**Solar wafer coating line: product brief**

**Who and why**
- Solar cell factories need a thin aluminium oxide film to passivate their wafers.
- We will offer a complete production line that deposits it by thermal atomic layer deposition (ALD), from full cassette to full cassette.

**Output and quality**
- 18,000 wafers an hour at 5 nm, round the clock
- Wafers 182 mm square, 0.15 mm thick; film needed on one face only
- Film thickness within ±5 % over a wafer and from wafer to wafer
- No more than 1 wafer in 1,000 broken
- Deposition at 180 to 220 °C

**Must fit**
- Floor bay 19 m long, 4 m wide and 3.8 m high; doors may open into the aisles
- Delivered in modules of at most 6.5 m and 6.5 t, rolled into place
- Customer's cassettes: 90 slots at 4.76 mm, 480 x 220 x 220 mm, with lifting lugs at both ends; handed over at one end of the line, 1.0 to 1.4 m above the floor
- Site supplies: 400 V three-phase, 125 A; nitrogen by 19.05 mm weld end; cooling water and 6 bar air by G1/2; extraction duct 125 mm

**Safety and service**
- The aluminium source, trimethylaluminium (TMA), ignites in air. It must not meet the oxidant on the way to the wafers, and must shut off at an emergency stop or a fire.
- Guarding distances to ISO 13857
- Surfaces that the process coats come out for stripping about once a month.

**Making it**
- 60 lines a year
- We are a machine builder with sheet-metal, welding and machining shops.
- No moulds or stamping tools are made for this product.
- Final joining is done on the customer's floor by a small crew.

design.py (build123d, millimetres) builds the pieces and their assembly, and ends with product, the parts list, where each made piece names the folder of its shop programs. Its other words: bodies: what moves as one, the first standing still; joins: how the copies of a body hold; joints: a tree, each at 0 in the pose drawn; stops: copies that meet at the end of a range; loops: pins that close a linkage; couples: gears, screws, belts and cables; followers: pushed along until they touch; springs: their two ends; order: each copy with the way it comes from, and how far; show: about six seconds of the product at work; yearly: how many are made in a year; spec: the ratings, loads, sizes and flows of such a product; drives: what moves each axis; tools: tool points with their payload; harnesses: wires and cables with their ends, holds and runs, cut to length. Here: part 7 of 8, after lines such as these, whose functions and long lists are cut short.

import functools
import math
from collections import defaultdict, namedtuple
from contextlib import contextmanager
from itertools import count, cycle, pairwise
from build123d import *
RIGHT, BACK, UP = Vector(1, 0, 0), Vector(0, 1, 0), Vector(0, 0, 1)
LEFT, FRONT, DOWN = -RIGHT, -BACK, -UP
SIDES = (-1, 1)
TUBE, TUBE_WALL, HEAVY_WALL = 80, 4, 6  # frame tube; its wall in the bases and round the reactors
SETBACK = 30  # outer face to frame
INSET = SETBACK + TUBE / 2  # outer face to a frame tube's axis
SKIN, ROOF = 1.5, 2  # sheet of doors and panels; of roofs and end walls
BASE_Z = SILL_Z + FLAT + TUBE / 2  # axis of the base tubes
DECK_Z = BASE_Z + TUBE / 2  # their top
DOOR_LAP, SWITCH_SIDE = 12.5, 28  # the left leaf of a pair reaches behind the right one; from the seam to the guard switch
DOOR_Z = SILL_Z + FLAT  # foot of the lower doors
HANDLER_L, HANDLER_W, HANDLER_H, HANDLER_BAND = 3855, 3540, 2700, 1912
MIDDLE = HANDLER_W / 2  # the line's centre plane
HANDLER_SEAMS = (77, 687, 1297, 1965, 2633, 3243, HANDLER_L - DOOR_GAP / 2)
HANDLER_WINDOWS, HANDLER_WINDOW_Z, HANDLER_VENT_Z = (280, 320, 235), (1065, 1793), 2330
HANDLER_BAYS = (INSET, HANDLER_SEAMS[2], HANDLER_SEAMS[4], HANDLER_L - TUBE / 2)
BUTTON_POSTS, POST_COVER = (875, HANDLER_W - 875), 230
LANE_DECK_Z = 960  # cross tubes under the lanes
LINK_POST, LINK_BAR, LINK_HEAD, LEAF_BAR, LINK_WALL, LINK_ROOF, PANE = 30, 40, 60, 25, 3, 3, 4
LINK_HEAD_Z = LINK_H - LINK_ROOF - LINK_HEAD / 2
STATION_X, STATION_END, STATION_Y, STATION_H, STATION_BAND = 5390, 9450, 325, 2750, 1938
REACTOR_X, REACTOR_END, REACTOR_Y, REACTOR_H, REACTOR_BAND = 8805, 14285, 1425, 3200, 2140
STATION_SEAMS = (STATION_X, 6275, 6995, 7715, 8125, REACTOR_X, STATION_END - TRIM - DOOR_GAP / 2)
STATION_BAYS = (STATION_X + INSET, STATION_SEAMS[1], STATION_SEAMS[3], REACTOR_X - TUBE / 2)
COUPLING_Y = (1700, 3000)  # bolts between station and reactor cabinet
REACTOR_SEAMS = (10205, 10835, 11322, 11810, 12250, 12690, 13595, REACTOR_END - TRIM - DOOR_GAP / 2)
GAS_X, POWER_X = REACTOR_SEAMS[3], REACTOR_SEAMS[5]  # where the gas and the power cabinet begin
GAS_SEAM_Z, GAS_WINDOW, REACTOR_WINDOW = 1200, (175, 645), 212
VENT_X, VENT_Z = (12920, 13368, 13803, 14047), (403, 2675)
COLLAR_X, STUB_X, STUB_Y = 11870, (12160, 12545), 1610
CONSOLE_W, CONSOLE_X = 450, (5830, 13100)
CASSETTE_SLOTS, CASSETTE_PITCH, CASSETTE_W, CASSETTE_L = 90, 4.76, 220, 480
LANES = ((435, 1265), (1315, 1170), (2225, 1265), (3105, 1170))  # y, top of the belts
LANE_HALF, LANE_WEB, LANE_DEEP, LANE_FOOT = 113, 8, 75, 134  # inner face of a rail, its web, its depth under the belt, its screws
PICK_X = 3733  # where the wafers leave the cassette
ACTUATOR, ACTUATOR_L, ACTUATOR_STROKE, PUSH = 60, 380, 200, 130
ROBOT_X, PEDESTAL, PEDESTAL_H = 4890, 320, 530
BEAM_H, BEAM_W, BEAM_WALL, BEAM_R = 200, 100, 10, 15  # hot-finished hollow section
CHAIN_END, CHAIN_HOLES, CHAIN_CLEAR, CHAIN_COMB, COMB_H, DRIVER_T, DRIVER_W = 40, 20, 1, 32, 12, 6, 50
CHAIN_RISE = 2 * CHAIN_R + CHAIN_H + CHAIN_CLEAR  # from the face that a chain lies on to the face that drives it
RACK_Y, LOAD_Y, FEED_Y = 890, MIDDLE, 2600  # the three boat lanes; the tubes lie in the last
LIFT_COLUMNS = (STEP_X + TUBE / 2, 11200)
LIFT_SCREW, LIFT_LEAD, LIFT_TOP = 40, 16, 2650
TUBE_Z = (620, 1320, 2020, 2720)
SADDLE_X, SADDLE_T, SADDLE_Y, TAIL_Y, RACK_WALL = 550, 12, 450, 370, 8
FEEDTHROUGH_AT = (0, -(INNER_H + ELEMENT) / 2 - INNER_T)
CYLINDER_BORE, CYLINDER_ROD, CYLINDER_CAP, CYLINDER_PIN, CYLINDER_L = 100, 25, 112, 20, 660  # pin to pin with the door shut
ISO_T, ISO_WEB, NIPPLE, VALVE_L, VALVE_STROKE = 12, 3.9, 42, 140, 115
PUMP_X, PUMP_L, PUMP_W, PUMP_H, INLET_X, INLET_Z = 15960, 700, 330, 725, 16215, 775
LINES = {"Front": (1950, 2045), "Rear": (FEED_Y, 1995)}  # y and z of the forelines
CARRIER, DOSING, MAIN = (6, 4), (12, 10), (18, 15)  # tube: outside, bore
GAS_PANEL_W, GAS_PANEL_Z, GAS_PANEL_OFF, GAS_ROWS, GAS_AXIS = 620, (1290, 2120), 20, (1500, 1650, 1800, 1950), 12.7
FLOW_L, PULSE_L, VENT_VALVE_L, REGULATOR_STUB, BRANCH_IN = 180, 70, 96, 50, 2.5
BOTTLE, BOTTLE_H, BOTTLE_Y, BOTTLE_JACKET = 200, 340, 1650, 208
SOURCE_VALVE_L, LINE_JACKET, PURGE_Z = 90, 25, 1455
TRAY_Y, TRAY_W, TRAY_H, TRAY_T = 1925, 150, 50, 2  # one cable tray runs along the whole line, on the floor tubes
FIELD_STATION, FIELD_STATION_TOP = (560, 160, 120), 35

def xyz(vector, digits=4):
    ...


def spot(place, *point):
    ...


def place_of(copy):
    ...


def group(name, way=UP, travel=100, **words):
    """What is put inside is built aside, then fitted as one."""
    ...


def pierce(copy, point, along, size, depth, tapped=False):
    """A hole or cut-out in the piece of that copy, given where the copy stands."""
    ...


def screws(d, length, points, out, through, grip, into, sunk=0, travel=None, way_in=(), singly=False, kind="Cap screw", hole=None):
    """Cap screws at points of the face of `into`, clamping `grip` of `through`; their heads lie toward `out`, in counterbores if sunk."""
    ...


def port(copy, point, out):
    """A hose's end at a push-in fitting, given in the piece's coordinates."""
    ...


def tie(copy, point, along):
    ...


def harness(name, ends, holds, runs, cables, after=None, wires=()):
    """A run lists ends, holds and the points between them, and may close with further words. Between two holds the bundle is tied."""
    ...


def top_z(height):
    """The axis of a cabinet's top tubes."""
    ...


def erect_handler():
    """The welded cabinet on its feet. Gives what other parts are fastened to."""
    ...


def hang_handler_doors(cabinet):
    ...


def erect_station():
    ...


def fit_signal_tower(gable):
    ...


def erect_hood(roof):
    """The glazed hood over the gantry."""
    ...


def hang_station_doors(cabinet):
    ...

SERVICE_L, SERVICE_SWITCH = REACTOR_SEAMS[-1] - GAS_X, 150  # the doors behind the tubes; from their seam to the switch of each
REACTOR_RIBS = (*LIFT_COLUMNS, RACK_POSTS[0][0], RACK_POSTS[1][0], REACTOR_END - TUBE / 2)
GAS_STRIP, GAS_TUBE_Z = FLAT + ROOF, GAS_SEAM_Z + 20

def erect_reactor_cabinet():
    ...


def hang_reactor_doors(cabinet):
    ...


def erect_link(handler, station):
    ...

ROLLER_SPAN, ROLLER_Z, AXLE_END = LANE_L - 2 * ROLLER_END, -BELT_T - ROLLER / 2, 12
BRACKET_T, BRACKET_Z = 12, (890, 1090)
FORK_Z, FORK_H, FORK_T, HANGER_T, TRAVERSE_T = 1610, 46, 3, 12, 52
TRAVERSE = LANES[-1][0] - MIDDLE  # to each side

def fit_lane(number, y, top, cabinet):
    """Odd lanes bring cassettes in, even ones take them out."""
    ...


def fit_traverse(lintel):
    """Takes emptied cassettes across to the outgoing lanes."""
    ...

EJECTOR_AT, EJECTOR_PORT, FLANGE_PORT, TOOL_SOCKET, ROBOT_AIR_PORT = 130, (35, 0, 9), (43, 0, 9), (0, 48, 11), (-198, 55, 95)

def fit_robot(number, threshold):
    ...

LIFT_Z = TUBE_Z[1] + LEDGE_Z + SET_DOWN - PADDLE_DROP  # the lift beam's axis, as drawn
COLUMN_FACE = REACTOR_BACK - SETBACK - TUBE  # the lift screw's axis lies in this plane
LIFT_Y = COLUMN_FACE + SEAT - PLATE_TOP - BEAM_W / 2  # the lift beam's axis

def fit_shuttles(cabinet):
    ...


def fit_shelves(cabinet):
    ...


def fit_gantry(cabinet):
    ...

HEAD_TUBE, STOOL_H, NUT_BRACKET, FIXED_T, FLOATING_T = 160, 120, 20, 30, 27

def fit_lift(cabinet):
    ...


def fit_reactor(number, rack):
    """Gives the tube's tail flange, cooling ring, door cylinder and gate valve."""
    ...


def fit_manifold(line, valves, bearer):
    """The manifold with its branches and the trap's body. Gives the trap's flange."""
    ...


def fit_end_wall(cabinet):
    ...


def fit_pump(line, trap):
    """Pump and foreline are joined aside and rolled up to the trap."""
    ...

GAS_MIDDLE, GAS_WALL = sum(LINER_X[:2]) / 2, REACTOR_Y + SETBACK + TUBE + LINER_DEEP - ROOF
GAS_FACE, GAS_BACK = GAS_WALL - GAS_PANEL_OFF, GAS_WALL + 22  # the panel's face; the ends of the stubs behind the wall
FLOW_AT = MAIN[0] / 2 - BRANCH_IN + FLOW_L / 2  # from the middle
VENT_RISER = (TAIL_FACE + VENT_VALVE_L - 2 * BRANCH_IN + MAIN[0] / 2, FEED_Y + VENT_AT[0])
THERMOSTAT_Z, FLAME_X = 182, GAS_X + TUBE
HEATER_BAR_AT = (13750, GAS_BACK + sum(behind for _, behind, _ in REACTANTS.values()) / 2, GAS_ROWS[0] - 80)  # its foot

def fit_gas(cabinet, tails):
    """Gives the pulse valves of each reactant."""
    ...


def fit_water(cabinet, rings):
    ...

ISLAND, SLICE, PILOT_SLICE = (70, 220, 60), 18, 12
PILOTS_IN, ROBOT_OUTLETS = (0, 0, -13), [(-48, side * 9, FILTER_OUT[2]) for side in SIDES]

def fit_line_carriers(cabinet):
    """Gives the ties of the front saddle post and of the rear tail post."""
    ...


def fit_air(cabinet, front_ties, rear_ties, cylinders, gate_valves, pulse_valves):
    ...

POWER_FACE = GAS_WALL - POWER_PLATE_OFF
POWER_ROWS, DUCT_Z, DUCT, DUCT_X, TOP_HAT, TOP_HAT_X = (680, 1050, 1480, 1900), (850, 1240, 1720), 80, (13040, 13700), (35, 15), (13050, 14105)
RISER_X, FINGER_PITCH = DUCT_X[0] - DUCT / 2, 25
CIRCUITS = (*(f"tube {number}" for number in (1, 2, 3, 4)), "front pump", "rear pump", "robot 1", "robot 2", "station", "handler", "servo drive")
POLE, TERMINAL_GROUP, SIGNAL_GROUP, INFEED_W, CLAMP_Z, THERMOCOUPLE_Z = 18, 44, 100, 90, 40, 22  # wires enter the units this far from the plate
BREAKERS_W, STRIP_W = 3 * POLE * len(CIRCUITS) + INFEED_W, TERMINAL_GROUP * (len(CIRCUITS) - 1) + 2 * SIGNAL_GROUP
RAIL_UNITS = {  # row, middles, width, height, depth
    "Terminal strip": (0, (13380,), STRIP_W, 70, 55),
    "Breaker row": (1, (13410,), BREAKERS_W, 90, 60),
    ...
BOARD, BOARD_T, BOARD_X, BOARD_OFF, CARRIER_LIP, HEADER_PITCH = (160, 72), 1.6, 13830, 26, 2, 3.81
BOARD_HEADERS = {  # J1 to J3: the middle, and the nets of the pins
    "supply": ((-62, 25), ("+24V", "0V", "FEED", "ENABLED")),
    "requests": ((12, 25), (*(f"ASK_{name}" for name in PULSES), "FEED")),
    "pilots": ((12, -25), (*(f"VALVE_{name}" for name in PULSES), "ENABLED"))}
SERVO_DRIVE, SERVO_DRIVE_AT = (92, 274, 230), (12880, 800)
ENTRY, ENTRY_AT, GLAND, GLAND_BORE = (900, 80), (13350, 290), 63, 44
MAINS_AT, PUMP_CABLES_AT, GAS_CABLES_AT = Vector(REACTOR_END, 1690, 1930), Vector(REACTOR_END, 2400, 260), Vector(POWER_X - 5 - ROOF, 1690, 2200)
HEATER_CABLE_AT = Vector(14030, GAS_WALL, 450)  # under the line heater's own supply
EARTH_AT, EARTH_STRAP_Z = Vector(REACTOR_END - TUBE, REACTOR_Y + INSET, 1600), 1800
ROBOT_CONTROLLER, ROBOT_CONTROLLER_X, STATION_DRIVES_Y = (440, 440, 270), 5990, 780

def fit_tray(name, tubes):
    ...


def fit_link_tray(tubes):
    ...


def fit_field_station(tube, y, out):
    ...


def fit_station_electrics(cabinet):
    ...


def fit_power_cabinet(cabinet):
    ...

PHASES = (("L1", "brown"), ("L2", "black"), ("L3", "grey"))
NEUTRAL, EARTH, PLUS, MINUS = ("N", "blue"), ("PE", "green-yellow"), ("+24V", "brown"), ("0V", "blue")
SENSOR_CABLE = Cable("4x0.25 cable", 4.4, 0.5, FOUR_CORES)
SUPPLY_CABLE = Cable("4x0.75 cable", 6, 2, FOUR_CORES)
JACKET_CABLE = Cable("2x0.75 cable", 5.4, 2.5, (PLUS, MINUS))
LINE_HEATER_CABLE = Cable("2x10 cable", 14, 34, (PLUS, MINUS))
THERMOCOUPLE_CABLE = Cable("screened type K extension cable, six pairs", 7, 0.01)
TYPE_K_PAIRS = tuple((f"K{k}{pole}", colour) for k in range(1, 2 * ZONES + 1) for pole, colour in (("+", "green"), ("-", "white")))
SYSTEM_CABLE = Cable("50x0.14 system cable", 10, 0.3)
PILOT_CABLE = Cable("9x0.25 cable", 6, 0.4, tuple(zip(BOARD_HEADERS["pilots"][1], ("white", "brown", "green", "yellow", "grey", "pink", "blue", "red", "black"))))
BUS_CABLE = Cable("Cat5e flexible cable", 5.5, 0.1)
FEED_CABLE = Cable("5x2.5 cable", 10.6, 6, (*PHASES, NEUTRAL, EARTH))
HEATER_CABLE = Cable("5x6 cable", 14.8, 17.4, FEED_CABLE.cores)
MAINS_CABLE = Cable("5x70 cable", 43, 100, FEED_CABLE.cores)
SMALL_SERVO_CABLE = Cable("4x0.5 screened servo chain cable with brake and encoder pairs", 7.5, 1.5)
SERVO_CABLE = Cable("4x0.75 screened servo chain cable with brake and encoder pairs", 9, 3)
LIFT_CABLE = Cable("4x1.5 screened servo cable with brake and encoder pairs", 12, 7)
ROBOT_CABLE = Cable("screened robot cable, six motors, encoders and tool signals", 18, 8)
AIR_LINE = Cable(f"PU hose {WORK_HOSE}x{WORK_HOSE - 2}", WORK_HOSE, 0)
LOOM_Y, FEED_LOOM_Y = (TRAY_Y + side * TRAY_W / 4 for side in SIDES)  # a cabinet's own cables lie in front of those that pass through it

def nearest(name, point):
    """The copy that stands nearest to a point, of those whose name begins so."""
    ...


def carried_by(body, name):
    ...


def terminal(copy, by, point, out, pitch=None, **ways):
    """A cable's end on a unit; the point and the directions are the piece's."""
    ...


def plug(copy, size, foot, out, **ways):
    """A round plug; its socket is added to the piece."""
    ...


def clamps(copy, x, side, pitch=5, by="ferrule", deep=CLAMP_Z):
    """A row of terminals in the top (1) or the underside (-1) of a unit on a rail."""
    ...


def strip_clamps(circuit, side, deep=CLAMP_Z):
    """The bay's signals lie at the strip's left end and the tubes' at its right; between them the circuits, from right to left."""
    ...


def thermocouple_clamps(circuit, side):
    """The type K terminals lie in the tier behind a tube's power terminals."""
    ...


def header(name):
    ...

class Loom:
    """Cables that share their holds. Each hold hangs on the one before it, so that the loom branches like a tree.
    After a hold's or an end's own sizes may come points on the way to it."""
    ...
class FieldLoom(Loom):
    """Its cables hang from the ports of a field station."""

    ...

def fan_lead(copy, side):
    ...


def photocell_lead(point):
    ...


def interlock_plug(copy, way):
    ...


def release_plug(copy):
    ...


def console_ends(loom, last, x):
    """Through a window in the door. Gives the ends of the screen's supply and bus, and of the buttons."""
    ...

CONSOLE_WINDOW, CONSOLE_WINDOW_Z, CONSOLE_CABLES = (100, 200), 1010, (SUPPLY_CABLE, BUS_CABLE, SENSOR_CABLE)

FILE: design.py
SWITCH_DROP, GATE_SWITCH_AT, REED_SWITCH_AT = 260, (260, -29, VALVE_L / 2), (-52, 0, -CYLINDER_CAP / 2)  # ties under a tube's axis; sockets of its position switches
DUCT_LANES, THERMOCOUPLE_LANES = cycle(range(-16, 17, 8)), cycle(range(-15, 16, 10))


def actuator_plug(copy, exit=DOWN):
    return plug(copy, 17, (0, 20, -ACTUATOR_L), BACK, exit=exit)


def cabinet_fan(loom, x):
    """Where a loom opens out under the terminal strip, and where it passes the cable entry."""
    return loom.fan(None, (x, POWER_FACE - 70, ENTRY_AT[1] + 130), DOWN), (x, GAS_WALL, ENTRY_AT[1])


def under_liners(x):
    """Out of the tray and toward the front."""
    return (x, TRAY_Y - TRAY_W / 2, DECK_Z + 65), (x, GAS_WALL, DECK_Z - 20)


def link(name, start, end, way, conductors, mm2=None, amps=0, **words):
    """Single wires dressed by hand, or a ready-made cable, between two units of the mounting plate."""
    cables = [] if mm2 else [{"kind": conductors.kind, "d": conductors.d, "from": "a", "to": "b", "amps": conductors.amps}]
    wires = [[net, f"a.{pin}", f"b.{pin}", f"{mm2} mm2 {colour}", amps * (net != "PE")] for pin, (net, colour) in enumerate(conductors, 1)] if mm2 else []
    harness(name, {"a": start, "b": end}, {}, [["a", *way, "b", {"dressed": True, **words} if mm2 else {}]], cables, "Servo drive-1", wires)


def in_ducts(name, start, end, *conductors, lanes=DUCT_LANES, **words):
    """From each end through the nearest slot of the duct that it faces, and by the riser if the ducts differ. Each link has its own lane."""
    lane, middle = next(lanes), sum(DUCT_X) / 2
    slots = [middle + round((entry["at"][0] - middle) / FINGER_PITCH) * FINGER_PITCH for entry in (start, end)]
    ducts = [min((z for z in DUCT_Z if (z - entry["at"][2]) * entry["out"][2] > 0), key=lambda z: abs(z - entry["at"][2])) for entry in (start, end)]
    straight = ducts[0] == ducts[1] and abs(slots[1] - slots[0]) <= FINGER_PITCH and start["out"] != end["out"]
    near, far = ([(x, entry["at"][1], z - entry["out"][2] * (DUCT / 2 + 12)), (x, entry["at"][1], z + lane), (RISER_X + lane, entry["at"][1], z + lane)]
                 for entry, x, z in zip((start, end), slots[:1] * 2 if straight else slots, ducts))
    points = 1 if straight else 2 if ducts[0] == ducts[1] else 3
    link(name, start, end, near[:points] + far[:points][::-1], *conductors, **words)


def bridge(name, start, end, reach, *conductors):
    """A U between two neighbours."""
    z = start["at"][2] + start["out"][2] * reach
    link(name, start, end, list(dict.fromkeys((a["at"][0], b["at"][1], z) for a, b in ((start, start), (start, end), (end, end)))), *conductors)


def wire_mounting_plate():
    isolator, contactor, breakers, supply, relay, controller, strip, servo = (
        f"{name}-1" for name in ("Main isolator", "Main contactor", "Breaker row", "Power supply", "Safety relay", "Line controller", "Terminal strip", "Servo drive"))
    low_volts, channels = (PLUS, MINUS), (("STOP1", "red"), ("STOP2", "red"))

    def breaker(circuit, side):
        return clamps(breakers, BREAKERS_W / 2 - INFEED_W - 3 * POLE * (CIRCUITS.index(circuit) + 0.5), side, POLE)

    def servo_top(deep, by="ferrule"):
        return terminal(servo, by, (0, SERVO_DRIVE[1] / 2, deep), BACK, 8 * (by == "ferrule"), row=RIGHT)

    ends = {"site": {"by": "open", "at": xyz(MAINS_AT + RIGHT * 90), "out": xyz(LEFT)}, "isolator": clamps(isolator, 0, 1, 26, deep=POWER_FACE - MAINS_AT.Y)}
    harness("mains", ends, {"gland": {"by": nearest("Cable gland", MAINS_AT), "at": xyz(MAINS_AT), "along": xyz(LEFT)}}, [["site", "gland", "isolator"]],
            [{"kind": MAINS_CABLE.kind, "d": MAINS_CABLE.d, "from": "site", "to": "isolator",
              "cores": [[net, str(pin), str(pin), colour, MAINS_CABLE.amps * (pin <= 3)] for pin, (net, colour) in enumerate(MAINS_CABLE.cores, 1)]}])
    link("contactor feed", clamps(isolator, -35, -1, 26), clamps(contactor, 10, 1, 36), [], PHASES, 50, 100)
    bridge("breaker feed", clamps(contactor, 0, -1, 36), clamps(breakers, (BREAKERS_W - INFEED_W) / 2 + 15, -1, 18), 60, PHASES, 50, 100)
    start, end = clamps(contactor, 10, 1, 36, deep=85), clamps(breakers, (BREAKERS_W - INFEED_W) / 2 + 15, 1, 18)  # from the contactor's line side
    link("standing feed", start, end, [(*entry["at"][:2], 1245) for entry in (start, end)], PHASES, 50, 50)
    start, end = clamps(isolator, 39, -1, 26, deep=80), terminal(strip, "ferrule", (STRIP_W / 2, 0, CLAMP_Z), RIGHT, 20, row=BACK)
    link("neutral and earth", start, end, [(*start["at"][:2], 1280), (14160, 1668, 1280), (14160, 1630, 760), (13850, 1630, 760), (13800, 1708, 680)], (NEUTRAL, EARTH), 25, 20)
    upper, lower = (terminal(isolator, "ferrule", (RAIL_UNITS["Main isolator"][2] / 2, y, 25), RIGHT, 5, row=BACK) for y in (50, -50))  # its tap
    end = clamps(supply, 0, 1)
    link("supply feed", upper, end, [(14070, *upper["at"][1:]), (14070, 1723, 2020), (*end["at"][:2], 2020)], (*PHASES, EARTH), 1.5, 2, cover="spiral")
    end = clamps("Power supply-2", 35, 1, deep=25)
    link("heater supply feed", lower, end, [(end["at"][0], *lower["at"][1:])], (*PHASES, EARTH), 1.5, 2, cover="spiral")
    bus = clamps(controller, -200, -1, by="RJ45")
    for number, circuit in enumerate(CIRCUITS[:4], 1):
        unit = f"Heater controller-{5 - number}"
        in_ducts(f"{circuit} feed", breaker(circuit, 1), clamps(unit, 0, -1, 40), PHASES, 6, HEATER_CABLE.amps)
        in_ducts(f"{circuit} zones", clamps(unit, 0, 1, 12), strip_clamps(circuit, 1), (*PHASES, EARTH), 6, HEATER_CABLE.amps)
        in_ducts(f"{circuit} thermocouples", clamps(unit, 0, -1, 3, deep=THERMOCOUPLE_Z), thermocouple_clamps(circuit, 1), TYPE_K_PAIRS, 0.25, 0.01,
                 lanes=THERMOCOUPLE_LANES, cover="braid")
        in_ducts(f"{circuit} control", clamps(supply, 12 * number - 55, -1), clamps(unit, 30, 1), low_volts, 0.75, 0.3)
        in_ducts(f"{circuit} bus", bus, clamps(unit, 55, 1, by="RJ45"), BUS_CABLE)
        bus = clamps(unit, -55, 1, by="RJ45")
    for circuit in CIRCUITS[4:-1]:
        in_ducts(f"{circuit} feed", breaker(circuit, -1), strip_clamps(circuit, 1), PHASES, 2.5, FEED_CABLE.amps, cover="sleeve")
    bridge("servo feed", breaker("servo drive", 1), servo_top(110), 50, PHASES, 2.5, FEED_CABLE.amps)
    bridge("servo bus", bus, servo_top(150, "RJ45"), 80, BUS_CABLE)
    bridge("servo stop", clamps(relay, 0, -1, deep=100), servo_top(200), 50, (*channels, *low_volts), 0.75, 1)
    bridge("relay supply", clamps(supply, 35, 1, deep=100), clamps(relay, -10, 1, deep=100), 30, low_volts, 0.75, 1.5)
    bridge("relay inputs", clamps(relay, 10, 1, deep=70), clamps(controller, -200, 1, deep=70), 30, channels, 0.75, 0.1)
    start, end = clamps(relay, 0, -1), clamps(contactor, -40, 1, deep=120)
    link("contactor coil", start, end, [(*start["at"][:2], 1800), (end["at"][0], start["at"][1], 1800), (*end["at"][:2], 1400)], (("K1", "red"), MINUS), 0.75, 0.25, cover="spiral")
    for name, start, z in (("supply", clamps(relay, 0, 1), 1990), ("requests", clamps(controller, 200, 1, deep=75), 1975)):
        (x, y), nets = BOARD_HEADERS[name]
        way = [(*start["at"][:2], z), (BOARD_X + x, start["at"][1], z), (BOARD_X + x, POWER_FACE - 100, z), (BOARD_X + x, POWER_FACE - 100, POWER_ROWS[-1] + y)]
        link(f"board {name}", start, header(name), way, [(net, "blue") for net in nets], 0.5, 0.4)
    in_ducts("controller supply", clamps(supply, 15, -1), clamps(controller, -220, -1), low_volts, 1.5, 4)
    in_ducts("strip supply", clamps(supply, 35, -1), strip_clamps("bay signals", 1, 22), low_volts, 1.5, 6)
    in_ducts("strip bus", clamps(controller, -175, -1, by="RJ45"), clamps(strip, 10 - STRIP_W / 2, 1, by="RJ45"), BUS_CABLE)
    for x, circuit in ((-105, "bay signals"), (-5, "tube signals")):
        in_ducts(circuit, clamps(controller, x, -1, 1.3), strip_clamps(circuit, 1), SYSTEM_CABLE)
    in_ducts("tube signals supply", clamps(supply, 47, -1, deep=60), strip_clamps("tube signals", 1, 22), low_volts, 1.5, 5)
    start, end = terminal(strip, "ferrule", (-STRIP_W / 2, 0, CLAMP_Z), LEFT), terminal(servo, "ferrule", (SERVO_DRIVE[0] / 2, POWER_ROWS[0] - SERVO_DRIVE_AT[1], CLAMP_Z), RIGHT)
    link("servo earth", start, end, [], (EARTH,), 10)


def wire_power_doors(cabinet):
    for number, (post, out, circuit) in enumerate(zip(cabinet["posts"][0][4:], (RIGHT, LEFT), ("bay signals", "tube signals")), 1):
        with Loom(f"power door {number}", "Cable entry-1") as loom:
            signals = loom.end("signals", None, strip_clamps(circuit, -1, 22))
            x = place_of(post).position.X
            low, *high = loom.along(signals, post, out, (360, 780) if number == 1 else (360,), (loom.ends[signals]["at"][0], 1650, 480), Vector(x, 1560, 280) + out * 110, {"cover": "spiral"})
            fans = [nearest("Filter fan", (place, REACTOR_Y, VENT_Z[0])) for place in sorted(VENT_X, key=lambda place: abs(place - x))[:2]]
            last = loom.on_door(low, fans[0], VENT_Z[0] + 160)
            for unit, hold in zip(fans, (last, loom.across_door(last, place_of(fans[1]).position.X - out.X * 180))):
                loom.connect(SENSOR_CABLE, signals, loom.end(unit.lower(), hold, fan_lead(unit, -out.X)))
            if number == 1:
                bus = loom.end("bus", *high, clamps("Line controller-1", -150, 1, by="RJ45"), (12790, 1690, 1100), (12790, 1720, 2040), (13300, 1720, 2040))
                for cable, end in zip(CONSOLE_CABLES, console_ends(loom, *high, CONSOLE_X[1])):
                    loom.connect(cable, bus if cable == BUS_CABLE else signals, end)

def wire_gas_cabinet(cabinet):
    with Loom("gas cabinet", "Pilot island-1") as loom:
        top = GAS_CABLES_AT.Z
        signals = loom.end("signals", None, clamps("Line controller-1", 100, 1, 1.3))
        root = loom.fan(signals, (13450, GAS_WALL - 30, top), LEFT, {"cover": "ties"})
        pilots = loom.end("board", root, header("pilots"), (BOARD_X + 12, POWER_FACE - 125, POWER_ROWS[-1] + 40), (BOARD_X - 100, POWER_FACE - 70, top - 70))
        first, last = loom.ties(root, cabinet["liners"][1], (0, GAS_WALL, top), RIGHT, FRONT, (13300, 12950))
        supply = loom.end("jacket supply", first, clamps("Power supply-1", -25, 1, deep=100), (13130, GAS_WALL - 90, top - 60), {"cover": "ties"})
        last = loom.tie(last, cabinet["liners"][0], (12480, GAS_WALL, top), LEFT, FRONT, GAS_CABLES_AT + RIGHT * 50, GAS_CABLES_AT + LEFT * 50)
        ceiling = loom.tie(loom.tie(last, cabinet["liners"][0], (12400, GAS_WALL, 2600), UP, FRONT), cabinet["liners"][0], (12150, GAS_WALL, 3020), LEFT, FRONT)
        island = terminal("Pilot island-1", "D-sub 9", (0, 30, 18), BACK, row=RIGHT)
        loom.connect(PILOT_CABLE, pilots, loom.end("pilot island", last, island, (12350, GAS_WALL - 20, top + 170)))
        loom.connect(SENSOR_CABLE, signals, loom.end("line sensor 2", last, terminal("Line sensor-2", "M12", (0, 0, 92), UP, exit=FRONT), (12430, 1660, top - 40)))
        loom.connect(SENSOR_CABLE, signals, loom.end("line sensor 1", last, terminal("Line sensor-1", "M12", (0, 0, 92), UP, exit=FRONT), (12350, 1620, top - 40), (12020, 1620, top - 70)))
        front = GAS_FACE - GAS_AXIS - MAIN[0] / 2
        upper = loom.fan(last, (GAS_MIDDLE, front - 20, sum(GAS_ROWS[2:]) / 2), DOWN, (12330, 1700, 2080), (GAS_MIDDLE + 30, 1700, 1990))
        lower = loom.hold(upper, tie("Nitrogen header-1", (GAS_MIDDLE, front, sum(GAS_ROWS[:2]) / 2), DOWN) | {"after": "Nitrogen header-1"}, out=FRONT)
        for rows, last in ((GAS_ROWS[2:], upper), (GAS_ROWS[:2], lower)):
            for side, (z, toward) in ((side, row) for side in SIDES for row in zip(rows, (BACK, FRONT))):
                unit = nearest("Flow controller", (GAS_MIDDLE + side * FLOW_AT, GAS_FACE, z))
                socket = terminal(unit, "D-sub 9", (0, 0, 112), UP, row=RIGHT, exit=toward * side) | {"keyed": "numbered sleeves"}
                loom.connect(SENSOR_CABLE, signals, loom.end(unit.lower(), last, socket, (GAS_MIDDLE + side * 30, 1670, sum(rows) / 2 - 35)))
        last = loom.tie(last, cabinet["gas_tube"], (GAS_MIDDLE - 110, REACTOR_Y + INSET + 20, GAS_TUBE_Z + TUBE / 2), RIGHT, UP, (GAS_MIDDLE - 60, 1690, 1440), (GAS_MIDDLE - 170, 1540, 1310))
        mouth = Vector(REACTOR_SEAMS[4], REACTOR_Y + SETBACK + TUBE, GAS_SEAM_Z)
        loom.connect(SENSOR_CABLE, signals, loom.interlock(last, nearest("Door interlock", mouth), cabinet["gas_tube"], tied=False)[1])
        first, last = loom.ties(lower, cabinet["liners"][0], (GAS_MIDDLE, GAS_WALL, 0), UP, FRONT, (1150, 850), (GAS_MIDDLE - 55, 1715, 1420), (GAS_MIDDLE - 50, 1725, 1290))
        for number, hold in enumerate((first, ceiling), 1):
            loom.connect(SENSOR_CABLE, signals, loom.end(f"flame detector {number}", hold, plug(f"Flame detector-{number}", 12, (0, -27, 36), FRONT, exit=RIGHT)))
        for number, side in enumerate(SIDES, 1):
            valve = plug(f"Source valve-{number}", 12, (0, -18, SOURCE_VALVE_L / 2), FRONT, exit=LEFT * side)
            bottle = plug(f"Source bottle-{number}", 12, (0, -BOTTLE_JACKET / 2 - 10, THERMOSTAT_Z), FRONT, exit=LEFT * side)
            loom.connect(SENSOR_CABLE, signals, loom.end(f"source valve {number}", last, valve))
            loom.connect(JACKET_CABLE, supply, loom.end(f"bottle jacket {number}", last, bottle))


def wire_line_heater(cabinet):
    x, back = HEATER_CABLE_AT.X, GAS_WALL + ROOF
    with Loom("line heater", "Pilot island-1") as loom:
        supply = loom.end("supply", None, clamps("Power supply-2", 0, -1, 10))
        last = loom.tie(supply, "Mounting plate-1", (x, POWER_FACE, 760), DOWN, FRONT)
        gland = [HEATER_CABLE_AT + way for way in ((0, -105, 130), (0, -45, 0), (0, 40, 0), (0, 100, 100))]
        last = loom.ties(last, cabinet["liners"][1], (x, back, 0), UP, BACK, (800, 1000), *gland)[-1]
        loom.connect(LINE_HEATER_CABLE, supply, loom.end("bar", last, terminal("Line heater-1", "lead", HEATER_BAR_AT, DOWN, 10, row=RIGHT)))


def earth_power_cabinet(cabinet):
    """The site's earth goes on to a screw of its own in the frame; a strap bonds each door to its post."""
    ring = {"on": cabinet["earth screw"], "by": "ring M8", "at": xyz(EARTH_AT), "out": xyz(DOWN), "row": xyz(LEFT)}
    start = terminal("Main isolator-1", "ferrule", (55, 60, RAIL_UNITS["Main isolator"][4]), UP)
    harness("frame earth", {"a": start, "b": ring}, {}, [["a", (start["at"][0] + 50, 1540, 1500), EARTH_AT + (-30, 0, -180), "b"]], [], cabinet["earth screw"], [["PE", "a.1", "b.1", "25 mm2 green-yellow", 0]])
    for number, (post, out) in enumerate(zip(cabinet["posts"][0][4:], (RIGHT, LEFT)), 1):
        root = Vector(place_of(post).position.X, REACTOR_Y + INSET + 15, EARTH_STRAP_Z) + out * TUBE / 2
        tag = Vector(root.X, REACTOR_Y + SKIN, EARTH_STRAP_Z + 60) + out * 110
        ends = {"post": {"on": post, "by": "weld", "at": xyz(root), "out": xyz(out)}, "door": {"on": f"Power door {number}-1", "by": "weld", "at": xyz(tag), "out": xyz(BACK)}}
        harness(f"door {number} earth", ends, {}, [["post", root + out * 80 + (0, 20, -70), "door"]], [], f"@power door {number}", [["PE", "post.1", "door.1", "6 mm2 green-yellow flex", 0]])


def wire_power_cabinet(cabinet):
    wire_mounting_plate()
    earth_power_cabinet(cabinet)
    wire_power_doors(cabinet)
    wire_gas_cabinet(cabinet)
    wire_line_heater(cabinet)


def wire_tubes(cabinet):
    rib, post, face = cabinet["floor"][3], cabinet["rack"][1][0], REACTOR_RIBS[3] + TUBE / 2
    with Loom("tubes", "Pilot island-1") as loom:
        root, way = cabinet_fan(loom, 13480)
        signals = loom.end("tube signals", root, strip_clamps("tube signals", -1), {"cover": "ties"})
        switches = loom.end("switch signals", root, strip_clamps("tube signals", -1, 50), {"cover": "ties"})
        copy = nearest("Door interlock", (REACTOR_SEAMS[6], REACTOR_Y, 0))
        loom.connect(SENSOR_CABLE, signals, loom.interlock(root, copy, cabinet["bases"][0], way, (13440, GAS_WALL + 40, 230), under_liners(13400)[1])[1])
        trunk = last = loom.along(root, rib, RIGHT, (2110,), way, (13640, LOOM_Y, 290), (face, TRAY_Y, 280), (face + 50, 2010, 190))[0]
        for number, z in enumerate(TUBE_Z, 1):
            name, gland = f"tube {number}", f"Heater feedthrough-{number}"
            low = loom.along(last, post, RIGHT, (z - 260,))[0]
            last = loom.along(low, post, RIGHT, (z + 60,), *[(face + 60, FEED_Y - TAIL_Y, z - 60)] * (number == 1))[0]  # over the vent line
            heater = loom.end(f"{name} heater", low, plug(gland, 40, (0, 12, 55), UP, exit=LEFT), (face + 55, VENT_RISER[1], z + FEEDTHROUGH_AT[1]))
            loom.connect(HEATER_CABLE, loom.end(f"{name} terminals", root, strip_clamps(name, -1)), heater)
            probe = loom.end(f"{name} thermocouples", low, plug(gland, 12, (0, -36, 55), UP, exit=LEFT), (face + 50, VENT_RISER[1], z - 190))
            loom.connect(THERMOCOUPLE_CABLE, loom.end(f"{name} type K terminals", root, thermocouple_clamps(name, -1)), probe)
            loom.connect(SENSOR_CABLE, signals, loom.end(f"{name} vent", low, plug(f"Vent valve-{number}", 12, (0, -87, VENT_VALVE_L / 2), FRONT), (face + 10, 2330, z - 140)))
            gauge = terminal(f"Vacuum gauge-{number}", "M12", (0, 0, 152), UP, exit=LEFT)
            loom.connect(SENSOR_CABLE, signals, loom.end(f"{name} gauge", last, gauge))
        middle = REACTOR_SEAMS[-1] - SERVICE_L / 2
        last = loom.along(last, cabinet["joists"][3], RIGHT, (2450, 2780))[-1]
        last = loom.along(last, cabinet["tops"][1], FRONT, (13650, 13500), (REACTOR_RIBS[3], 3100, top_z(REACTOR_H) - 55))[-1]

        def service_switches(last, tube, *way):
            for side in (1, -1):
                mouth = Vector(middle + side * SERVICE_SWITCH, COLUMN_FACE, place_of(tube).position.Z)
                last, lead = loom.interlock(last, nearest("Door interlock", mouth), tube, *way)
                loom.connect(SENSOR_CABLE, switches, lead)
                way = [mouth + FRONT * 55]
            return last, *way
        service_switches(last, cabinet["tops"][1])

        pumps, water, air = loom.along(trunk, rib, RIGHT, (2300, 2780, 2980))
        loom.connect(SENSOR_CABLE, signals, loom.end("flow switch", water, terminal("Flow switch-1", "M12", (0, 0, 70), UP)))
        loom.connect(SENSOR_CABLE, signals, loom.end("air switch", air, plug("Air service unit-1", 12, (40, 20, 27), BACK)))
        last, way = service_switches(air, cabinet["bases"][1], (REACTOR_RIBS[3], 3110, DECK_Z + 15))
        last = loom.along(last, cabinet["rack"][0][1], RIGHT, (400, 1380), way)[-1]
        loom.connect(SENSOR_CABLE, signals, loom.end("valve island", last, plug("Valve island-1", 12, (18, 15 - ISLAND[1] / 2, 35), FRONT)))
        last = loom.fan(pumps, (PUMP_X - 500, PUMP_CABLES_AT.Y, 12), RIGHT, PUMP_CABLES_AT + LEFT * 100, PUMP_CABLES_AT + RIGHT * 60, (REACTOR_END + 300, PUMP_CABLES_AT.Y, 12))
        for number, (line, (y, _)) in enumerate(LINES.items(), 1):
            name, way = f"{line.lower()} pump", (PUMP_X - 40, y + PUMP_W / 2 + 70, 12)
            power, control = (plug(f"Pump cabinet-{number}", size, (x, PUMP_W / 2, 150), BACK, exit=DOWN) for size, x in ((23, -60), (12, -120)))
            loom.connect(FEED_CABLE, loom.end(f"{name} terminals", root, strip_clamps(name, -1)), loom.end(name, last, power, way))
            loom.connect(SENSOR_CABLE, signals, loom.end(f"{name} control", last, control, way))
        foot = place_of(cabinet["rack"][1][1]).position
        holds = loom.along(water, cabinet["rack"][1][1], FRONT, [z - SWITCH_DROP for z in TUBE_Z], foot + (52, -70, 20))
        for number, hold in enumerate(holds, 1):
            loom.connect(SENSOR_CABLE, switches, loom.end(f"tube {number} gate switches", hold, plug(f"Gate valve-{number}", 12, GATE_SWITCH_AT, FRONT)))


def wire_loading_bay(cabinet):
    column = cabinet["posts"][1][2]
    with Loom("loading bay", "Paddle drag chain-1") as loom:
        root, way = cabinet_fan(loom, 12980)
        signals = loom.end("bay signals", root, strip_clamps("bay signals", -1), {"cover": "ties"})
        lift, paddle = (loom.end(f"{name} drive", root, plug("Servo drive-1", size, (0, -SERVO_DRIVE[1] / 2, deep), FRONT)) for name, size, deep in (("lift", 23, 70), ("paddle", 17, 120)))
        first, *stops = loom.in_tray(root, "Reactor", LOOM_Y, (12700, 12080, 11650, 11400, 11050, 10550), way)
        for x, last in zip(REACTOR_SEAMS[0:5:2], (stops[4], stops[1], stops[0])):
            copy = nearest("Door interlock", (x, REACTOR_Y, 0))
            loom.connect(SENSOR_CABLE, signals, loom.interlock(last, copy, cabinet["bases"][0], *under_liners(loom.holds[last]["at"][0] - 80))[1])
        unit = nearest("Release unit", (GAS_X, REACTOR_Y, 0))
        post, top = cabinet["posts"][0][2], Vector(0, REACTOR_Y + SETBACK + TUBE, top_z(REACTOR_H))
        low, last = loom.along(stops[3], post, RIGHT, (400, 600), (10930, 1850, 270))
        loom.connect(SENSOR_CABLE, signals, loom.end("release unit", loom.on_door(last, unit, 820), release_plug(unit)))
        head = loom.along(low, post, BACK, (750, 2950), (REACTOR_SEAMS[1] + 52, top.Y + 12, 580))[-1]
        joist = loom.tie(head, cabinet["joists"][1], top + (REACTOR_RIBS[1], 40, -TUBE / 2), RIGHT, DOWN)
        mouths = [top + RIGHT * (x + SWITCH_SIDE) for x in REACTOR_SEAMS[0:5:2]]
        left, middle, right = (nearest("Door interlock", mouth) for mouth in mouths)
        for lead in (loom.interlock(head, left, cabinet["tops"][0])[1], loom.interlock(joist, middle, cabinet["tops"][0], mouths[1] + (-70, 32, -20), tied=False)[1],
                     loom.interlock(joist, right, cabinet["tops"][0], mouths[1] + (0, 50, -40), top + (COLLAR_X, 6, 0))[1]):
            loom.connect(SENSOR_CABLE, signals, lead)
        last = loom.along(stops[2], cabinet["floor"][1], UP, (2200, 2850), (11230, 2000, 280))[-1]
        _, middle, last = loom.along(last, column, RIGHT, (450, 1700, 2780), (LIFT_COLUMNS[1] + 90, LIFT_Y, DECK_Z + 20))
        last = loom.tie(last, "Lift head-1", (LIFT_COLUMNS[1] - 350, COLUMN_FACE - 30, LIFT_TOP + HEAD_TUBE), LEFT, UP, (LIFT_COLUMNS[1], COLUMN_FACE - 40, 2930))
        loom.connect(LIFT_CABLE, lift, loom.end("lift", last, plug("Lift motor-1", 23, (0, -85, 170), FRONT, exit=RIGHT)))
        comb = place_of("Lift drag chain-1").position
        arm = Vector(comb.X - CHAIN_RISE - DRIVER_T, comb.Y, LIFT_Z)
        last = loom.chain(middle, "lift", "Lift chain arm-1", arm, LEFT, (LIFT_COLUMNS[1], COLUMN_FACE + TUBE + 14, 1840), comb + (-20, 10, 260))
        last = loom.ties(last, "Lift beam-1", (0, LIFT_Y + BEAM_W / 2, LIFT_Z + 60), RIGHT, BACK, (10750, 10280))[-1]
        loom.connect(SERVO_CABLE, paddle, loom.slide_motor(last, "paddle", (10190, LIFT_Y + 55, LIFT_Z + 95), (10180, LIFT_Y, LIFT_Z + 110))[1])
        loom.ends["paddle"]["after"] = "@paddle carriage"
        post = cabinet["rack"][0][0]
        holds = loom.along(first, post, FRONT, [z - SWITCH_DROP for z in TUBE_Z], (place_of(post).position.X + 40, TRAY_Y + TRAY_W / 2, DECK_Z + 70))
        for number, hold in enumerate(holds, 1):
            cylinder = f"Door cylinder-{number}"
            switches = plug(cylinder, 12, REED_SWITCH_AT, DOWN)
            loom.connect(SENSOR_CABLE, signals, loom.end(f"tube {number} door switches", hold, switches, spot(place_of(cylinder), 45, -5, -190)))  # under the saddle


def wire_station(cabinet):
    floor, base, posts = cabinet["floor"], cabinet["base"], cabinet["posts"]
    inner = STATION_Y + SETBACK + TUBE
    with FieldLoom("station", nearest("Field station", (STATION_BAYS[1], 0, 0)), "@hoist carriage") as loom:
        last = loom.along(loom.root, floor[1], UP, (1100, 1650))[-1]
        _, shuttles, middle, last = loom.in_tray(last, "Station", LOOM_Y, (6550, 6950, 7650, 8450), (6350, 1830, 275))
        for hold in (middle, last):  # tied before the shuttles and the gantry go in over them
            loom.holds[hold]["after"] = loom.unit
        loom.serve(SERVO_CABLE, loom.slide_motor(shuttles, "load shuttle")[1])
        comb = place_of("Feed shuttle drag chain-1").position
        trough = loom.tie(shuttles, "Chain trough-2", comb + LEFT * 620, RIGHT, UP, (7200, 2200, 450), comb + LEFT * 780)
        loom.serve(SERVO_CABLE, loom.slide_motor(trough, "feed shuttle")[1])

        last = loom.along(last, floor[3], UP, (2450, 2900), (8600, 2000, 275))[-1]
        top = loom.along(last, cabinet["rear_posts"][3], LEFT, (450, 2350), (8705, 3080, 260))[-1]
        comb = place_of("Gantry drag chain-1").position
        trough = loom.tie(top, "Chain trough-3", comb + BACK * 800, FRONT, UP, (8580, 3130, 2560))
        last, motor = loom.slide_motor(trough, "gantry")
        loom.serve(SERVO_CABLE, motor)
        mast, comb = place_of("Gantry mast-1").position, place_of("Hoist drag chain-1").position
        last = loom.tie(last, "Gantry mast-1", (mast.X + 60, mast.Y - BEAM_W / 2, 2500), DOWN, FRONT)
        last = loom.tie(last, "Gantry mast-1", (comb.X, comb.Y, 2300), DOWN, RIGHT, (comb.X + 5, mast.Y - 58, 2440))
        loom.serve(SERVO_CABLE, loom.slide_motor(last, "hoist")[1])
        last = loom.along(top, cabinet["tops"][1], FRONT, (8300, 8000))[-1]
        loom.serve(SUPPLY_CABLE, loom.end("fan filter unit", last, plug("Fan filter unit-1", 12, (130, 390, 0), DOWN, exit=BACK)))

        last = loom.root
        for x, way in ((STATION_SEAMS[2], []), (STATION_SEAMS[4], [(STATION_BAYS[2], inner + 30, DECK_Z + 15)])):
            last, lead = loom.interlock(last, nearest("Door interlock", (x, STATION_Y, 0)), base, *way)
            loom.serve(SENSOR_CABLE, lead)
        right, last = loom.along(last, base, UP, (9000, 9200), (STATION_BAYS[3], inner + 30, DECK_Z + 15))
        unit = nearest("Release unit", (STATION_END, STATION_Y, 0))
        last = loom.on_door(loom.along(last, posts[4], LEFT, (400, 600))[-1], unit, 820)
        loom.serve(SENSOR_CABLE, loom.end("release unit", last, release_plug(unit)))

        left, last = loom.along(loom.root, base, UP, (6050, 5700), (STATION_BAYS[1], inner + 70, 260))
        for x, hold in ((STATION_SEAMS[1], left), (STATION_SEAMS[5], right)):
            loom.serve(SENSOR_CABLE, loom.interlock(hold, nearest("Door interlock", (x, STATION_Y, 0)), base, *loom.turn_back(hold, BACK * 90), tied=False)[1])
        _, console, last = loom.along(last, posts[0], RIGHT, (400, 780, 2400))
        for cable, end in zip(CONSOLE_CABLES, console_ends(loom, console, CONSOLE_X[0])):
            loom.serve(cable, end)
        top, z = last, top_z(STATION_H)
        for x, joists in zip((STATION_SEAMS[k] for k in (1, 2, 4, 5)), ([], *zip(STATION_BAYS[1:]))):
            copy, way = nearest("Door interlock", (x, STATION_Y, z)), [(joist + dx, inner + 45, z - TUBE / 2 - 20) for joist in joists for dx in (-TUBE / 2, TUBE / 2)]
            if x == REACTOR_X:  # its switch lies just behind the joist
                top = loom.along(top, cabinet["tops"][0], BACK, (x - 250,), (STATION_SEAMS[4] + SWITCH_SIDE, inner + 50, z))[0]
                lead = loom.end(copy.lower(), top, interlock_plug(copy, DOWN), *(Vector(point) + DOWN * 35 for point in way))
            else:
                top, lead = loom.interlock(top, copy, cabinet["tops"][0], *way)
            loom.serve(SENSOR_CABLE, lead)
        lead = terminal("Signal tower-1", "M8", (11, 21, 62), RIGHT, exit=BACK)
        pierce("Station gable-1", lead["at"], RIGHT, 16, ROOF)
        loom.serve(SENSOR_CABLE, loom.end("signal tower", last, lead, *(Vector(lead["at"]) + way for way in ((100, 85, -50), (20, 70, 0)))))
    for number, y in enumerate(BUTTON_POSTS, 1):
        with Loom(f"robot {number} cable") as loom:
            start = loom.end("controller", None, plug(f"Robot controller-{number}", 40, (-ROBOT_CONTROLLER[0] / 2, 0, 110), LEFT))
            last = loom.tie(start, floor[0], (STATION_BAYS[0], y, DECK_Z), LEFT, UP)
            loom.connect(ROBOT_CABLE, start, loom.end("robot", last, plug(f"Robot base-{number}", 40, (-185, 0, 95), LEFT, exit=DOWN)))


def wire_handler(cabinet):
    floor, posts, lintel = cabinet["floor"], cabinet["posts"][0], cabinet["lintel"]
    with FieldLoom("handler", nearest("Field station", (HANDLER_L, MIDDLE, 0)), "Cassette fork-1") as loom:
        def interlock(last, x, row):
            loom.serve(SENSOR_CABLE, loom.interlock(last, nearest("Door interlock", (x, row * HANDLER_W, 0)), cabinet["bases"][row])[1])

        def fan(last, k):
            unit = nearest("Filter fan", (HANDLER_BAYS[k] + 300, 0, HANDLER_VENT_Z))
            last = loom.along(last, posts[k], RIGHT, (450, HANDLER_VENT_Z - 200), (HANDLER_BAYS[k] + 55, 130, 270))[-1]
            loom.serve(SENSOR_CABLE, loom.end(unit.lower(), loom.on_door(last, unit, HANDLER_VENT_Z + 40), fan_lead(unit, -1)))

        front, rear = loom.along(loom.root, floor[3], UP, (1500, 700, 300)), loom.along(loom.root, floor[3], UP, (2130, 2950, 3240))
        for number, ((y, top), last) in enumerate(zip(LANES, (front[1], front[0], *rear)), 1):
            loom.serve(SMALL_SERVO_CABLE, loom.end(f"pusher {number}", last, actuator_plug(nearest("Actuator body", (PICK_X, y, top)))))
        for row, last in enumerate((front[-1], rear[-1])):
            interlock(last, HANDLER_SEAMS[5], row)

        _, low, last = loom.along(front[-1], posts[3], LEFT, (450, 1850, 2150), (HANDLER_BAYS[3] - 60, 130, 270))
        loom.serve(SERVO_CABLE, loom.end("cassette traverse", low, plug("Traverse module-1", 17, (TRAVERSE + 175, -220, 34), RIGHT)))
        last = loom.along(last, lintel, UP, (350, 1550), (HANDLER_BAYS[3] - 50, 130, 2310))[-1]
        driver, hanger = Vector(HANDLER_BAYS[3], MIDDLE, LINK_HEAD_Z + TUBE / 2 + CHAIN_RISE + DRIVER_T), place_of("Fork hanger-1")
        last = loom.chain(last, "cassette traverse", "Traverse carriage-1", driver, UP)
        last = loom.tie(last, "Fork hanger-1", spot(hanger, -30, -90, HANGER_T), DOWN, LEFT, driver + (-30, -70, 25), driver + (-120, -70, 15), driver + (-140, 0, -120))
        fork = actuator_plug(carried_by("cassette traverse", "Actuator body"), exit=RIGHT)
        loom.serve(SMALL_SERVO_CABLE, loom.end("cassette fork", last, fork))

        _, *branches = loom.in_tray(loom.root, "Handler", LOOM_Y, (3400, 2800, 1450, 300))
        fan(loom.along(branches[0], floor[2], UP, (1650, 300), (HANDLER_BAYS[2] + 30, 1850, 265))[-1], 2)
        for row, stops in enumerate(((1650, 300), (2200, 3240))):
            last = loom.along(branches[1], floor[1], UP, stops, (HANDLER_BAYS[1] + 30, TRAY_Y + SIDES[row] * TRAY_W / 2, 270))[-1]
            for x in HANDLER_SEAMS[1:4:2]:
                interlock(last, x, row)
            if row == 0:
                fan(last, 1)
        for row, stops in enumerate(((1550, 1050, 300), (2250, 2490))):
            _, last, *corner = loom.along(branches[2], floor[0], RIGHT, stops, (170, TRAY_Y + SIDES[row] * TRAY_W / 2, 275))
            if corner:
                fan(corner[0], 0)
            _, low, high = loom.along(last, cabinet["entry"][2 * row], RIGHT, (350, 680, 900))
            buttons = plug(f"Lane buttons-{row + 1}", 12, (65, 100, -24), DOWN, exit=BACK)
            loom.serve(SENSOR_CABLE, loom.end(f"lane buttons {row + 1}", low, buttons, (INSET + 50, BUTTON_POSTS[row] + 55, 760)))
            for number, side in zip((2 * row + 1, 2 * row + 2), SIDES):
                y, top = LANES[number - 1]
                bracket = nearest("Entry bracket " + ("high", "low")[side > 0], (INSET, BUTTON_POSTS[row], 0))
                last = loom.tie(high, bracket, (INSET + BRACKET_T / 2, y - 190 - side * 110, BRACKET_Z[1] - 18), BACK * side, RIGHT,
                                (INSET + 52, BUTTON_POSTS[row] + side * 55, BRACKET_Z[1] - 55))
                web = Vector(30, y - LANE_HALF - LANE_WEB, top + ROLLER_Z)
                last = loom.tie(last, f"Lane rail front-{number}", web, LEFT, FRONT, (160, y - 185, (BRACKET_Z[1] + web.Z) / 2))
                roller = terminal(f"Motor roller stator-{number}", "M12", (0, 0, -LANE_HALF - LANE_WEB), DOWN, exit=RIGHT)
                loom.serve(SUPPLY_CABLE, loom.end(f"lane {number} roller", last, roller))
                loom.serve(SENSOR_CABLE, loom.end(f"lane {number} photocell", last, photocell_lead((0, y, top))))
        for side, numbers in zip(SIDES, ((2, 1), (3, 4))):
            lanes = [LANES[number - 1] for number in numbers]
            for number, (y, top), last in zip(numbers, lanes, loom.along(loom.root, cabinet["decks"][1], DOWN, [y - side * 160 for y, _ in lanes])):
                face = Vector(PICK_X + CASSETTE_L / 2, y - side * BRACKET_T / 2, top)
                last = loom.tie(last, f"Lane stop-{number}", face + DOWN * 110, UP, FRONT * side, (HANDLER_L + 50, y - side * 50, LANE_DECK_Z - 50))
                loom.serve(SENSOR_CABLE, loom.end(f"lane {number} stop photocell", last, photocell_lead(face), face + (22, -side * 6, 10), face + (55, 0, 90)))
        copy = nearest("Door interlock", (ROBOT_X, 0, 0))
        last = loom.ties(front[-1], "Link sill-1", (0, LINK_BAR, DOOR_Z + LINK_BAR / 2), RIGHT, BACK, (4050, 4450), (HANDLER_L + 15, 210, DECK_Z + 15))[-1]
        loom.serve(SENSOR_CABLE, loom.end("link interlock", last, interlock_plug(copy, LEFT)))


def wire_line(station):
    """Laid in the reactor cabinet and pulled on through the line on site: power for both field stations and both robots, and the bus from one to the next."""
    with Loom("line feed", "Cable entry-1") as loom:
        root, way = cabinet_fan(loom, 13250)
        last = loom.in_tray(root, "Reactor", FEED_LOOM_Y, (12950, 9000), way)[-1]
        _, branch, last = loom.in_tray(last, "Station", FEED_LOOM_Y, (8400, 6700, 5950))
        holds = {"station": loom.along(branch, station["floor"][1], RIGHT, (1600, 1100), (6500, 1850, 275))[-1]}
        for number, (side, y) in enumerate(zip(SIDES, BUTTON_POSTS), 1):
            holds[f"robot {number}"] = loom.along(last, station["floor"][0], RIGHT, (TRAY_Y + side * 250, y - side * 330), (5600, TRAY_Y + side * TRAY_W / 2, 275))[-1]
        holds["handler"] = loom.in_tray(last, "Link", FEED_LOOM_Y, (5300, 3900))[-1]
        bus = loom.end("line bus", root, clamps("Terminal strip-1", 10 - STRIP_W / 2, -1, by="RJ45"))
        for circuit, last in holds.items():
            if circuit.startswith("robot"):
                side = SIDES[circuit == "robot 1"]
                ends = [plug(f"Robot controller-{circuit[-1]}", size, (-ROBOT_CONTROLLER[0] / 2, side * y, 110), LEFT) for size, y in ((23, 80), (12, 130), (12, 170))]
            else:
                unit = nearest("Field station", loom.holds[last]["at"])
                ends = [plug(unit, size, (x, -90, FIELD_STATION[2]), UP, exit=FRONT) for size, x in ((23, 0), (12, -56), (12, 56))]
            loom.connect(FEED_CABLE, loom.end(f"{circuit} terminals", root, strip_clamps(circuit, -1)), loom.end(circuit, last, ends[0]))
            loom.connect(BUS_CABLE, bus, loom.end(f"{circuit} bus in", last, ends[1]))
            if circuit != "handler":
                bus = loom.end(f"{circuit} bus out", last, ends[2])


def lay_robot_air(reactor, station):
    """Tied into the reactor cabinet's tray before that is closed, and pulled on along the middle of the trays to each robot's foot, for its ejector."""
    with Loom("robot air") as loom:
        first, last = loom.along(None, reactor["floor"][3], LEFT, (FEED_Y + 200, TRAY_Y + 250))
        last = loom.in_tray(last, "Reactor", TRAY_Y, (13100, 9150), (REACTOR_RIBS[3] - 200, TRAY_Y + TRAY_W / 2 + 20, DECK_Z + 75))[-1]
        for hold in loom.holds.values():
            if hold["tie"] == "Reactor cable tray-1":
                hold["after"] = "Pilot island-1"
        last = loom.in_tray(last, "Station", TRAY_Y, (8550, 5650))[-1]
        for number, (side, y, outlet) in enumerate(zip(SIDES, BUTTON_POSTS, ROBOT_OUTLETS), 1):
            start = port("Air service unit-1", outlet, LEFT)
            start = loom.end(f"outlet {number}", first, start, Vector(start["at"]) + (-90, -20, -120))
            hold = loom.along(last, station["floor"][0], LEFT, (TRAY_Y + side * 330, y - side * 220), (STATION_X - 20, TRAY_Y + side * TRAY_W / 2, DECK_Z + 75))[-1]
            loom.connect(AIR_LINE, start, loom.end(f"robot {number}", hold, port(f"Robot base-{number}", ROBOT_AIR_PORT, LEFT)))


# ======== The line, in the order in which it is put together
def build_reactor_module():
    cabinet = erect_reactor_cabinet()
    fit_tray("Reactor", [cabinet["coupling"], *cabinet["floor"][:4]])
    ties = fit_line_carriers(cabinet)
    fit_power_cabinet(cabinet)
    tails, rings, cylinders, valves = zip(*(fit_reactor(number, cabinet["rack"]) for number in range(1, len(TUBE_Z) + 1)))
    fit_water(cabinet, rings)
    fit_air(cabinet, *ties, cylinders, valves, fit_gas(cabinet, tails))
    traps = [fit_manifold("Front", valves[:2], cabinet["floor"][-1]), fit_manifold("Rear", valves[2:], cabinet["joists"][-1])]
    fit_end_wall(cabinet)
    for line, trap in zip(LINES, traps):
        fit_pump(line, trap)
    fit_lift(cabinet)
    hang_reactor_doors(cabinet)
    wire_power_cabinet(cabinet)
    wire_tubes(cabinet)
    wire_loading_bay(cabinet)
    return cabinet


def build_station_module():
    cabinet = erect_station()
    fit_shelves(cabinet)
    fit_station_electrics(cabinet)
    fit_shuttles(cabinet)
    fit_gantry(cabinet)
    erect_hood(cabinet["roof"])
    hang_station_doors(cabinet)
    fit_signal_tower(cabinet["gable"])
    for number in range(1, len(BUTTON_POSTS) + 1):
        fit_robot(number, cabinet["floor"][0])
    wire_station(cabinet)
    return cabinet


def build_handler_module():
    cabinet = erect_handler()
    fit_field_station(cabinet["decks"][1], MIDDLE, LEFT)
    for number, lane in enumerate(LANES, 1):
        fit_lane(number, *lane, cabinet)
    fit_traverse(cabinet["lintel"])
    hang_handler_doors(cabinet)
    return cabinet


def build_line():
    """The reactor cabinet is levelled first; the other modules are built aside and rolled up to it."""
    reactor = build_reactor_module()
    with group("station module", LEFT, STATION_END - REACTOR_X + 100):
        station = build_station_module()
    screws(12, 40, [(REACTOR_X, y, BASE_Z) for y in COUPLING_Y], LEFT, station["floor"][-1], TUBE_WALL, reactor["coupling"], sunk=TUBE - TUBE_WALL,
           way_in=[(0, 0, 300)], singly=True)
    with group("handler module", LEFT, 400):
        handler = build_handler_module()
    fit_link_tray((handler["floor"][-1], station["floor"][0]))
    erect_link(handler, station)
    wire_handler(handler)
    wire_line(station)
    lay_robot_air(reactor, station)


build_line()
